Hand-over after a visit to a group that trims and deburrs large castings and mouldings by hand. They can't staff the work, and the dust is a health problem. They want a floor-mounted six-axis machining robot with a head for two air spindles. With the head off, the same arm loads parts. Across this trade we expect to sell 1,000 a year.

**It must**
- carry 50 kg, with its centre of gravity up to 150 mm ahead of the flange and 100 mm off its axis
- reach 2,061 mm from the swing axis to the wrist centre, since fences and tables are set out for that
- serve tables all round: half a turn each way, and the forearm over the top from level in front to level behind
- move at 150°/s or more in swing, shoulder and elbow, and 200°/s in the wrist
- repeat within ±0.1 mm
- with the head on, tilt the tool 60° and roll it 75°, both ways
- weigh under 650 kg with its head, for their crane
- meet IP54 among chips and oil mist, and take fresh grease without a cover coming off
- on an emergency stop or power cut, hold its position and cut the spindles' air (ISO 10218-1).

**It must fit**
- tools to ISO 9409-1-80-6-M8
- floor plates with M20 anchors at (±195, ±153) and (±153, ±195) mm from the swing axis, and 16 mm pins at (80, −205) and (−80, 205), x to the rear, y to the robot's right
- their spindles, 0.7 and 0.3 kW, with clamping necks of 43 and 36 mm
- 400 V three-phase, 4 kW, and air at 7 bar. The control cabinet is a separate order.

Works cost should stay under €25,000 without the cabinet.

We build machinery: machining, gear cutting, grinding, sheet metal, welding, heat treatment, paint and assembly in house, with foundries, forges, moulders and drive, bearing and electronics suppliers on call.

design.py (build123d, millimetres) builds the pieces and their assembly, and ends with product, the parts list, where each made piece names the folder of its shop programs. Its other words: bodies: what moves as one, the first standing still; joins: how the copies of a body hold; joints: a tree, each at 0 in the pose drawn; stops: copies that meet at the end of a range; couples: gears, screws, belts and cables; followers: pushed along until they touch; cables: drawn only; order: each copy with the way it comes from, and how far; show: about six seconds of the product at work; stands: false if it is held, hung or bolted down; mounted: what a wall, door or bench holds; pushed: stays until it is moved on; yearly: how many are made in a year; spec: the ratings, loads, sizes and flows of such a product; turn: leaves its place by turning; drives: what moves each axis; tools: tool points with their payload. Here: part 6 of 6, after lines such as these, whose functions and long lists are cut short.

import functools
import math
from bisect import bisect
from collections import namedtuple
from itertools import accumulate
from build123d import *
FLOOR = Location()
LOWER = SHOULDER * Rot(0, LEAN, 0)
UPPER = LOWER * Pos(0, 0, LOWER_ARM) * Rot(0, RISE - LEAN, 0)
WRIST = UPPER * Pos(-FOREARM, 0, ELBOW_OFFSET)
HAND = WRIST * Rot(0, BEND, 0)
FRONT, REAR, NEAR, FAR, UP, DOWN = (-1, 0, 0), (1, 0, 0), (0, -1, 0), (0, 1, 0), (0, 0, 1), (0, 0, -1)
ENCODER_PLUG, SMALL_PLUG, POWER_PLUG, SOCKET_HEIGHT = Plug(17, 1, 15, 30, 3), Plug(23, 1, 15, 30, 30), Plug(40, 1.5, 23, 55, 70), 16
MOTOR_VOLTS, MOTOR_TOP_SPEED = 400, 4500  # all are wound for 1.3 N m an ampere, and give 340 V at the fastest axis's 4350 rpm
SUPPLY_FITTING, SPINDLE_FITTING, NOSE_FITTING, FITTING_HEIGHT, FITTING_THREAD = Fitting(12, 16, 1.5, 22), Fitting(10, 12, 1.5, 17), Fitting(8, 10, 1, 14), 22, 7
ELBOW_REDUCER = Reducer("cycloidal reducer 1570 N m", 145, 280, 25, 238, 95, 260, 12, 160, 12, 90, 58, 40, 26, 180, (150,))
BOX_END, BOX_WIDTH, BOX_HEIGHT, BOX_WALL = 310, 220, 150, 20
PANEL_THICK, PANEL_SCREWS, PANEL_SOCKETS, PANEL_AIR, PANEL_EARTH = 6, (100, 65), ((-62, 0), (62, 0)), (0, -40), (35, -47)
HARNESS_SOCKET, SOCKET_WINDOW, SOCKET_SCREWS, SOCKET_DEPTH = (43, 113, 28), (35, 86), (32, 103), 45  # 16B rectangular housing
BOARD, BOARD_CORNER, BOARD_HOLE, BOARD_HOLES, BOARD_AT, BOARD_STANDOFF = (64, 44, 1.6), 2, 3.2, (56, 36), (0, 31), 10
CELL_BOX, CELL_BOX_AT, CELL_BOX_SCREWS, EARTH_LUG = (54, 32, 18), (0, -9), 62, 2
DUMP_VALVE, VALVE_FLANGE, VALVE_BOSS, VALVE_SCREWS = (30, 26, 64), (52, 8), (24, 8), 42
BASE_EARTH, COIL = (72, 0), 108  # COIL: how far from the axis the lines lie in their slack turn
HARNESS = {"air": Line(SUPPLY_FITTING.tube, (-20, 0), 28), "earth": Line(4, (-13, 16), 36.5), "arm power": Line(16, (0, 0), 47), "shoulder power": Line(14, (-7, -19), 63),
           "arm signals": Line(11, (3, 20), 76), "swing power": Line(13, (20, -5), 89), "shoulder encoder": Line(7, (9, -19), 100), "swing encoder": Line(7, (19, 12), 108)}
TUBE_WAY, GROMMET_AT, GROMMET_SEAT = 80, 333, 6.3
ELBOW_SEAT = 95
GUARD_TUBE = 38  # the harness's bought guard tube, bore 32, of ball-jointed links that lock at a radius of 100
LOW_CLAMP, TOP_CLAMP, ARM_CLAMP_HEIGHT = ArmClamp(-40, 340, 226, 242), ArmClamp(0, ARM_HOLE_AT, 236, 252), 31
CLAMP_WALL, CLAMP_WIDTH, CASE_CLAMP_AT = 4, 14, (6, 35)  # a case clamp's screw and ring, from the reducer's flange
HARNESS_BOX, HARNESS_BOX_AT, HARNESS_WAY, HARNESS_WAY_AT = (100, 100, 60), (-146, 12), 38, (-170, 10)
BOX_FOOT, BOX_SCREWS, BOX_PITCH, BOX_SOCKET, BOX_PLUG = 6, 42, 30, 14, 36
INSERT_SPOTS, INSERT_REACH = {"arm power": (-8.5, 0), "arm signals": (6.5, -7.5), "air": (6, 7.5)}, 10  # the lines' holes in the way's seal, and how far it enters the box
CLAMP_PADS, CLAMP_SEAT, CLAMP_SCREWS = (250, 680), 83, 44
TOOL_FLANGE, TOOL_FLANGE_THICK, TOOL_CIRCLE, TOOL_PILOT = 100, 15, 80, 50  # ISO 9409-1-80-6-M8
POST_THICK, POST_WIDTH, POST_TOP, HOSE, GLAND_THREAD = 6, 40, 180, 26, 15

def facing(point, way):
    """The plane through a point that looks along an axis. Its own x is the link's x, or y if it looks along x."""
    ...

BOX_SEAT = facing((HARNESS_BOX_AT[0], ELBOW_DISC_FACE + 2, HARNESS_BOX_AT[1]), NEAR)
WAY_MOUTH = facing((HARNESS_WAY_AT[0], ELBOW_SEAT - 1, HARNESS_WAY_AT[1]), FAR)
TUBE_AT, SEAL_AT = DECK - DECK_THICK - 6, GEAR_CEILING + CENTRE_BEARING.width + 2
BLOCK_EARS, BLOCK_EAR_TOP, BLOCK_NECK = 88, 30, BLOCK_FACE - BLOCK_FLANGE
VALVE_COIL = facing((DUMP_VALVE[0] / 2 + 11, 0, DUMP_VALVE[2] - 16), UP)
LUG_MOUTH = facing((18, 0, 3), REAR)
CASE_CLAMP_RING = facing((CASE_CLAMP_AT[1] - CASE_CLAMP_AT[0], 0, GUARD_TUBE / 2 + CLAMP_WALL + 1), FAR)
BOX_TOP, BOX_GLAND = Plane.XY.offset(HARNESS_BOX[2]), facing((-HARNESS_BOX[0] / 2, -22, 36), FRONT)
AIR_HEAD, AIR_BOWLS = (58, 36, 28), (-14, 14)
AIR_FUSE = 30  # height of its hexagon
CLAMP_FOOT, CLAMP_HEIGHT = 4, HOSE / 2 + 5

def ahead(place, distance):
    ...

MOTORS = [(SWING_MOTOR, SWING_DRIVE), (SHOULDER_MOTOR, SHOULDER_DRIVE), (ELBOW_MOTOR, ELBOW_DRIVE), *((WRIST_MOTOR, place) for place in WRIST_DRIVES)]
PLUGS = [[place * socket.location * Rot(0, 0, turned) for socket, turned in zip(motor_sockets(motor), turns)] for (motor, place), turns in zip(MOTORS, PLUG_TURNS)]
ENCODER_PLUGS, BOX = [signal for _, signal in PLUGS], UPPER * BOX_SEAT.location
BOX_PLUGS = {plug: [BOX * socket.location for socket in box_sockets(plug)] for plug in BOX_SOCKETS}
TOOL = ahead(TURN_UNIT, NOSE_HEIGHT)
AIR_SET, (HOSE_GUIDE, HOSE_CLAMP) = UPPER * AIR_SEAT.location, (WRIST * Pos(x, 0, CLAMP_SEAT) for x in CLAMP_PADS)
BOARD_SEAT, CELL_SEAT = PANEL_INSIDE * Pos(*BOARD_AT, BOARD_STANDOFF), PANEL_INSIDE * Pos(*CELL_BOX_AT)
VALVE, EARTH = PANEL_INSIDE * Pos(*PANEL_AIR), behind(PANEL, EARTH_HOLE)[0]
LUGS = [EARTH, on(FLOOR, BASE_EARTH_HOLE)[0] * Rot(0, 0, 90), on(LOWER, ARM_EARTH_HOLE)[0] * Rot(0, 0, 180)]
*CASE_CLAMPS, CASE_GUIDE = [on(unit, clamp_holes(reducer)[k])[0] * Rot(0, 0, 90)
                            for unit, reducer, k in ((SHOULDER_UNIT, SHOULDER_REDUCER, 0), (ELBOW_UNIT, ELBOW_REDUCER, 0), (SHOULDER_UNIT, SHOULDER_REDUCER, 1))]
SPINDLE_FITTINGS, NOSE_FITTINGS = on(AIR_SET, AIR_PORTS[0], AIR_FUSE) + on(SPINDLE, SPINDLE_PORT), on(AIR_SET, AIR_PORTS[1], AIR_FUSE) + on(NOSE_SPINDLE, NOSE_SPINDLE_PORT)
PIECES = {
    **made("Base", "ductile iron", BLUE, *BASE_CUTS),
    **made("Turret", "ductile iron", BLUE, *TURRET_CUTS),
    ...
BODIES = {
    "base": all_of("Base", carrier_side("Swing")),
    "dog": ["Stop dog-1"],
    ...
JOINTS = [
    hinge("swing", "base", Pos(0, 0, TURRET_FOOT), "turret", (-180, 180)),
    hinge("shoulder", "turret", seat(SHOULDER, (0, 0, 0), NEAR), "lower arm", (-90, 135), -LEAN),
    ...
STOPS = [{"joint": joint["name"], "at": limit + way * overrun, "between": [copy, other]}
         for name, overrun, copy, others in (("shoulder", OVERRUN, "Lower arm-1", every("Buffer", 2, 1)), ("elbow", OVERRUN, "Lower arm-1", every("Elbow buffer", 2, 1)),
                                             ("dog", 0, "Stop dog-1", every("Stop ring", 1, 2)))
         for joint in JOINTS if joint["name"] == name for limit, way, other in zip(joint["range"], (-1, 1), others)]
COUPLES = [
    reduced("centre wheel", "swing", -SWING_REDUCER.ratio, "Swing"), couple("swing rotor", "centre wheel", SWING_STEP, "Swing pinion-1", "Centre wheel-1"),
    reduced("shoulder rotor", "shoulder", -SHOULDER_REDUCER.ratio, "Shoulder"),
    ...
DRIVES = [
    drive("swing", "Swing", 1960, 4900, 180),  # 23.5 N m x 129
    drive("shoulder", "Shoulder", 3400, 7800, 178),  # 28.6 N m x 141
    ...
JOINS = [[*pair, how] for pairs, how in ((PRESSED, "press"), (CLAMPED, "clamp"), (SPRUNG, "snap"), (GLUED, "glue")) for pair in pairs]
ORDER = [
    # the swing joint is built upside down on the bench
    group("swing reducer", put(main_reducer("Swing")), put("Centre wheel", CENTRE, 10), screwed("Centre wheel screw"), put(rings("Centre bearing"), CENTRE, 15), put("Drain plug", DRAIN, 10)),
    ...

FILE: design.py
# ---------------------------------------------------------------- cables and hoses
# From the turret to the elbow the harness runs in the guard tube. Its links lock before the thickest line is bent to six diameters, and it carries
# itself between its clamps, one on each reducer and two in the lower arm. Each loop is long enough to lie round its reducer when the joint is wound
# to one limit, and stands out as a round bight, clear of the buffers, at the other. The shoulder's clamp sits toward the rear of its reducer, so that
# the bight stays open when the arm leans right down, and a guide under the reducer keeps the tube in its lane. Its corners:
ELBOW_LANE = ELBOW_SEAT + ELBOW_REDUCER.thick + CASE_CLAMP_AT[1]
GUARD_TAIL = 20  # its straight ends, before the first clamp and after the last
SHOULDER_RUN, SHOULDER_SAG, SHOULDER_BIGHT, SHOULDER_TURN = 37, [(-343, 97, 311), (-458, 69, 483)], (-248, 44, 701), (-79, 56, 178)
ELBOW_LOOP, ELBOW_RUN, ELBOW_TURN = [(-17, 131, 710), (233, 153, 773)], 173, (133, 151, 164)
HOSE_BOW, HOSE_BOW_AT = 190, 107  # a reserve of hose lies on the forearm's far side, and the wrist draws it through the guide
SOCKET_BACK, GROMMET_TOP = BOX_END + PANEL_THICK - SOCKET_DEPTH, GROMMET_AT + GROMMET_SEAT + 3

def at(body, frame, *points):
    return [(body, (frame * Pos(point)).position) for point in points]


def leaving(body, place, run):
    """A cable's end at a place, and the corner so far along that place's z."""
    return at(body, place, (0, 0, 0), (0, 0, run))


def plug_mouth(motor, socket):
    plug = ENCODER_PLUG if socket else MOTORS[motor][0].plug
    return PLUGS[motor][socket] * facing((plug.reach, 0, plug.height), REAR).location


def cable(d, finish, corners):
    """A cable that sweeps round each of its corners in as wide an arc as the legs allow. A corner on a straight run is a place where it is held; one on no body is free."""
    legs = [b - a for (_, a), (_, b) in zip(corners, corners[1:])]
    turns = [0, *(math.radians(a.get_angle(b)) for a, b in zip(legs, legs[1:])), 0]
    room = [leg.length / (math.tan(a / 2) + math.tan(b / 2) + 1e-6) for leg, a, b in zip(legs, turns, turns[1:])]
    through = [(*corners[0], legs[0].normalized())]
    for k, ((body, corner), angle) in enumerate(zip(corners[1:-1], turns[1:])):
        radius, steps, along = min(room[k], room[k + 1], 50 + 4 * d), math.ceil(angle / 0.6 + 1e-9), legs[k].normalized()
        inward = (legs[k + 1] - along * legs[k + 1].dot(along)).normalized() if angle > 1e-3 else Vector()
        for swept in (angle * step / steps for step in range(steps + 1)):
            point = corner + along * radius * (math.sin(swept) - math.tan(angle / 2)) + inward * radius * (1 - math.cos(swept))
            through += [(body, point, along * math.cos(swept) + inward * math.sin(swept))] * ((point - through[-1][1]).length > 1)
    through = [stop for stop in through if stop[0] and (stop[1] - corners[-1][1]).length > 1] + [(*corners[-1], legs[-1].normalized())]
    return {"d": d, "finish": finish, "through": [[body, list(point), list(way)] for body, point, way in through]}


def through_clamp(body, k, before, after):
    return at(body, CASE_CLAMPS[k] * CASE_CLAMP_RING.location, *((0, 0, (2 * k - 1) * run) for run in (-before, 0, after)))


def through_arm(clamp, before, after):
    return at("lower arm", LOWER, *((clamp.x, clamp.inside - ARM_CLAMP_HEIGHT, clamp.z + run) for run in (-before, 0, after)))


def harness(name, finish, socket, onward, start=None):
    """From the panel, in a slack turn round the inside of the base, and up the tube: a metre of loose line shares the swing joint's twist."""
    d, (x, y), z = HARNESS[name]
    side = math.copysign(COIL, socket)
    coil = [(COIL + 20, socket), (COIL - 45, side), (-COIL, side), (-COIL, -side), (COIL, -side), (COIL, y), (x, y)]
    return cable(d, finish, (start or at("base", FLOOR, (SOCKET_BACK, socket, z))) + at("base", FLOOR, *((*corner, z) for corner in coil), (x, y, TUBE_AT + 8))
                 + at("turret", FLOOR, (x, y, GROMMET_TOP)) + onward)


def above(name, z, *more):
    """The corner at which a line turns off above the grommet, and those that follow."""
    return at("turret", FLOOR, (*HARNESS[name].spot, z), *more)


def into_guard(name, z, crest, run, spot):
    """In an arch between the shoulder disc and the swing motor, and down into the guard tube's mouth at the shoulder's clamp."""
    mouth = ahead(CASE_CLAMPS[0] * CASE_CLAMP_RING.location, GUARD_TAIL)
    return above(name, z, crest) + leaving("turret", mouth * Pos(spot), run)[::-1]


def out_of_guard(name, finish, spot):
    """From the guard tube's end at the elbow's clamp, in a quarter turn, and straight through the seal in the web into the harness box."""
    x, z = (a + b for a, b in zip(HARNESS_WAY_AT, INSERT_SPOTS[name]))
    end = ahead(CASE_CLAMPS[1] * CASE_CLAMP_RING.location, GUARD_TAIL)
    depths = ELBOW_LANE + spot[0], WAY_MOUTH.origin.Y + 3, BOX_SEAT.origin.Y - INSERT_REACH - 2
    return cable(HARNESS[name].d, finish, at("upper arm", end, (*spot, 0)) + on_top(*((x, y, z) for y in depths)))


def from_the_box(plug, k, run):
    return leaving("upper arm", ahead(BOX_PLUGS[plug][k], BOX_PLUG - 10), run)


def from_the_board(plug, pin, run):
    return leaving("base", BOARD_SEAT * Pos(*BOARD_PLUGS[plug], BOARD[2] + 6) * Pos(pin, 0), run)


def to_plug(body, motor, socket, run):
    return leaving(body, plug_mouth(motor, socket), run)[::-1]


def on_top(*points):
    return at("upper arm", UPPER, *points)


POWER_SOCKET, SIGNAL_SOCKET, HOSE_LINE, HOSE_END = PANEL_SOCKETS[1][0], PANEL_SOCKETS[0][0], CLAMP_SEAT + CLAMP_HEIGHT, CLAMP_PADS[1] + 20
GLAND_FRONT, BOARD_PLUGS = BLOCK_NECK - GLAND_THREAD, {"cells": (-18, -14), "spare cells": (2, -14), "encoders": (22, 6)}
SHEATH, PALE, SUPPLY, AIR, LEADS = "black rubber", "grey plastic", "black plastic", "#2a9be0 plastic", (("red plastic", -1), ("black plastic", 1))
EARTHED, GUARDED = "#9ac43c plastic", "#45423f plastic"
AIR_SIDES = [AIR_SET * facing(Vector(way) * AIR_HEAD[0] / 2 + Vector(UP) * AIR_HEAD[2] / 2, way).location for way in (REAR, FRONT)]

# Supplies, all from the controller's cabinet, which is left out with its fuses, and so is the fence that keeps people out of reach:
#   400 V three-phase from six servo amplifiers, 4 kVA in all, through the power socket. Peaks: shoulder 50 A on the 70 A module and an M40 plug, swing 34 A on a
#     40 A module and an M40 plug, elbow 24 A on a 40 A module and M23 plugs of 30 A, and each wrist motor 6.3 A on the 10 A module and M23 plugs
#   protective earth: a core in each power cable to the motor's frame, and through its screws to the link; wires of their own to the panel, the base and the lower arm
#   24 V 6 A for the six brakes, switched by the safety board: the twelve 10 A contacts of the power socket's brake module, and two more cores in each power cable
#   24 V 0.6 A for the dump valve and the spindles' two air valves, switched by the safety board too: signal socket
#   5 V 1 A and six serial lines for the absolute encoders: signal socket
#   3.6 V 0.2 mA from the cell box through the battery board to the signal socket keeps the encoders' counts while the cabinet is off
#   air at 7 bar, 14 l/s: bulkhead fitting, dump valve, 12 mm tube, air set, an air fuse on each outlet, a 10 and an 8 mm tube in the hose, spindles, which get about 6 bar
# Swing and shoulder motors have cables of their own; the elbow and wrist motors are plugged into the harness box. Each cable is threaded before its contacts are
# clipped into their socket module; the motor plugs stay outside. The stop buttons and the gate switch open the cabinet's main contactor, the brake supply
# and the valve supply: the drives are cut, the brakes close, and the spindles' line is shut and vented. Each amplifier guards its motor against overload.
# The lower arm's earth wire branches off at the arm's low clamp.
CABLES = [
    harness("swing power", SHEATH, POWER_SOCKET, above("swing power", 390, (16, -120, 390)) + to_plug("turret", 0, 0, 70)),
    harness("swing encoder", SHEATH, SIGNAL_SOCKET, above("swing encoder", 420, (48, -88, 430)) + to_plug("turret", 0, 1, 60)),
    harness("shoulder power", SHEATH, POWER_SOCKET, above("shoulder power", 392) + to_plug("turret", 1, 0, 70)),
    harness("shoulder encoder", SHEATH, SIGNAL_SOCKET, above("shoulder encoder", 410) + to_plug("turret", 1, 1, 112)),
    harness("arm power", SHEATH, POWER_SOCKET, into_guard("arm power", 370, (49, -13, 408), 93, (-6, 4))),
    harness("arm signals", SHEATH, SIGNAL_SOCKET, into_guard("arm signals", 357, (51, 66, 427), 41, (8.5, 1.5))),
    harness("air", SUPPLY, SIGNAL_SOCKET, into_guard("air", 363, (44, 26, 427), 45, (0.5, -9)), leaving("base", ahead(VALVE, DUMP_VALVE[2]), 42)),
    harness("earth", EARTHED, POWER_SOCKET, into_guard("earth", 354, (33, 66, 414), 37, (10, -7.5))),
    cable(GUARD_TUBE, GUARDED, through_clamp("turret", 0, GUARD_TAIL, SHOULDER_RUN) + at("turret", FLOOR, *SHOULDER_SAG)
          + at(None, FLOOR, SHOULDER_BIGHT) + at("lower arm", LOWER, SHOULDER_TURN) + through_arm(LOW_CLAMP, 95, 50) + through_arm(TOP_CLAMP, 50, 42)
          + at("lower arm", LOWER, *ELBOW_LOOP) + on_top(ELBOW_TURN) + through_clamp("upper arm", 1, ELBOW_RUN, GUARD_TAIL)),
    out_of_guard("arm power", SHEATH, (5, -6)),
    out_of_guard("arm signals", SHEATH, (1.5, 9)),
    out_of_guard("air", SUPPLY, (-9, 0)),
    cable(4, EARTHED, leaving("base", LUGS[0] * LUG_MOUTH.location, 18) + at("base", FLOOR, (243, 44, 22), (233, 76, 36), (SOCKET_BACK, 76, 36))),
    cable(4, EARTHED, leaving("base", LUGS[1] * LUG_MOUTH.location, 28) + at("base", FLOOR, (105, -35, 115), (190, 50, 112), (SOCKET_BACK, 50, 112))),
    cable(4, EARTHED, leaving("lower arm", LUGS[2] * LUG_MOUTH.location, 14) + at("lower arm", LOWER, (-78, 205, 260), (LOW_CLAMP.x - GUARD_TUBE / 2 + 1, LOW_CLAMP.inside - ARM_CLAMP_HEIGHT, LOW_CLAMP.z - CLAMP_WIDTH / 2))),
    cable(4, SHEATH, leaving("base", VALVE * VALVE_COIL.location, 22) + at("base", FLOOR, (222, -54, 44), (SOCKET_BACK, -54, 44))),
    cable(11, SHEATH, from_the_box(SMALL_PLUG, 3, 50) + on_top((-130, -90, -96)) + to_plug("upper arm", 2, 0, 0)[1:]),
    cable(6, PALE, from_the_box(ENCODER_PLUG, 3, 70) + on_top((-90, -164, -78)) + to_plug("upper arm", 2, 1, 0)[1:]),
    cable(8, SHEATH, from_the_box(SMALL_PLUG, 1, 49) + on_top((-95, -137, 83), (-73, -148, 328), (-22, -30, 322)) + to_plug("upper arm", 3, 0, 25)),
    cable(6, SHEATH, from_the_box(ENCODER_PLUG, 0, 70) + on_top((-93, -153, 72), (-5, -160, 319), (60, -30, 309)) + to_plug("upper arm", 3, 1, 22)),
    cable(8, SHEATH, from_the_box(SMALL_PLUG, 0, 59) + on_top((-79, -141, 72)) + to_plug("upper arm", 4, 0, 52)),
    cable(6, PALE, from_the_box(ENCODER_PLUG, 1, 46) + on_top((-133, -154, 71), (16, -169, 130)) + to_plug("upper arm", 4, 1, 45)),
    cable(8, SHEATH, from_the_box(SMALL_PLUG, 2, 44) + on_top((-143, -141, 23)) + to_plug("upper arm", 5, 0, 49)),
    cable(6, PALE, from_the_box(ENCODER_PLUG, 2, 72) + on_top((-111, -136, 0), (-71, -122, 75)) + to_plug("upper arm", 5, 1, 49)),
    cable(SUPPLY_FITTING.tube, SUPPLY, leaving("upper arm", BOX * BOX_TOP.location, 84) + on_top((-116, -131, 54)) + leaving("upper arm", AIR_SIDES[0], 50)[::-1]),
    cable(4, SHEATH, leaving("upper arm", BOX * BOX_GLAND.location, 77) + on_top((-285, -60, 60)) + leaving("upper arm", AIR_SIDES[1], 30)[::-1]),
    *(cable(fitting.tube, PALE, leaving("upper arm", ahead(place, 8), 200 - AIR_FUSE) + on_top((x, y, 366)) + at("upper arm", WRIST, (HOSE_END + 30, y, HOSE_LINE + 2), (HOSE_END, y, HOSE_LINE)))
      for fitting, place, x, y in ((SPINDLE_FITTING, SPINDLE_FITTINGS[0], -246, -4), (NOSE_FITTING, NOSE_FITTINGS[0], -236, 5))),
    cable(HOSE, "black plastic", at("upper arm", WRIST, *((x, y, HOSE_LINE) for x, y in (
        (HOSE_END, 0), (CLAMP_PADS[1], 0), (CLAMP_PADS[1] - HOSE_BOW_AT, 0), (CLAMP_PADS[1] - HOSE_BOW_AT, HOSE_BOW), (CLAMP_PADS[0] + HOSE_BOW_AT, HOSE_BOW),
        (CLAMP_PADS[0] + HOSE_BOW_AT, 0), (CLAMP_PADS[0], 0), (96, 0)))) + at("fork", HAND, (-26, 0, 246)) + at("flange", HAND, (-150, 0, POST_TOP), (BLOCK_NECK + 12, 0, POST_TOP))),
    cable(SPINDLE_FITTING.tube, AIR, at("flange", HAND, (GLAND_FRONT, 2, POST_TOP + 4)) + leaving("flange", ahead(SPINDLE_FITTINGS[1], 17), 35)[::-1]),
    cable(NOSE_FITTING.tube, AIR, at("flange", HAND, (GLAND_FRONT, -5, POST_TOP - 4), (-290, -20, POST_TOP - 2)) + leaving("flange", ahead(NOSE_FITTINGS[1], 8), 85)[::-1]),
    *(cable(1.6, colour, leaving("base", CELL_SEAT * Pos(pin - 18, -6, CELL_BOX[2]), 18) + from_the_board("cells", pin, 20)[::-1]) for colour, pin in LEADS),
    *(cable(1.6, colour, from_the_board("encoders", pin, 40) + at("base", FLOOR, *((x, SIGNAL_SOCKET + 10, 104 + 2 * pin) for x in (SOCKET_BACK - 18, SOCKET_BACK)))) for colour, pin in LEADS),
]

product = {
    "name": "Six-axis machining robot, 50 kg",
    "yearly": 1000,
    "pieces": PIECES,
    "bodies": BODIES,
    "joins": JOINS,
    "joints": JOINTS,
    "stops": STOPS,
    "couples": COUPLES,
    "followers": [{"joint": "dog", "between": ["Stop dog-1", "Stop post-1"], "pushed": True}],
    "drives": DRIVES,
    "tools": [{"on": "Tool flange-1", "at": list(ahead(TOOL, TOOL_FLANGE_THICK).position), "payload_kg": 50}],
    "cables": CABLES,
    "order": ORDER,
    "show": [
        {"move": {"swing": 90, "shoulder": 45, "elbow": 15, "bend": 25}, "seconds": 1.4},
        {"move": {"shoulder": 58, "elbow": 12, "bend": 41, "cutter": 1440}, "seconds": 0.8},
        {"move": {"swing": 20, "roll": 25, "turn": -25, "cutter": 4320}, "seconds": 1.5, "steady": True},
        {"move": {"swing": -90, "shoulder": 50, "elbow": -15, "roll": -40, "bend": -25, "turn": 40, "burr": 2160}, "seconds": 1.6},
        {"move": {"swing": 0, "shoulder": 0, "elbow": 0, "roll": 0, "bend": 0, "turn": 0}, "seconds": 1.4},
    ],
    "stands": False,
    "mounted": ["Base-1"],
    "spec": {"grams": 556000, "volts": MOTOR_VOLTS, "watts": 4000, "ip": 54, "mates": [["Tool flange-1", "PCD 80"]],
             "loads": [{"on": "Tool flange-1", "newtons": 490, "way": list(DOWN)}]},
}
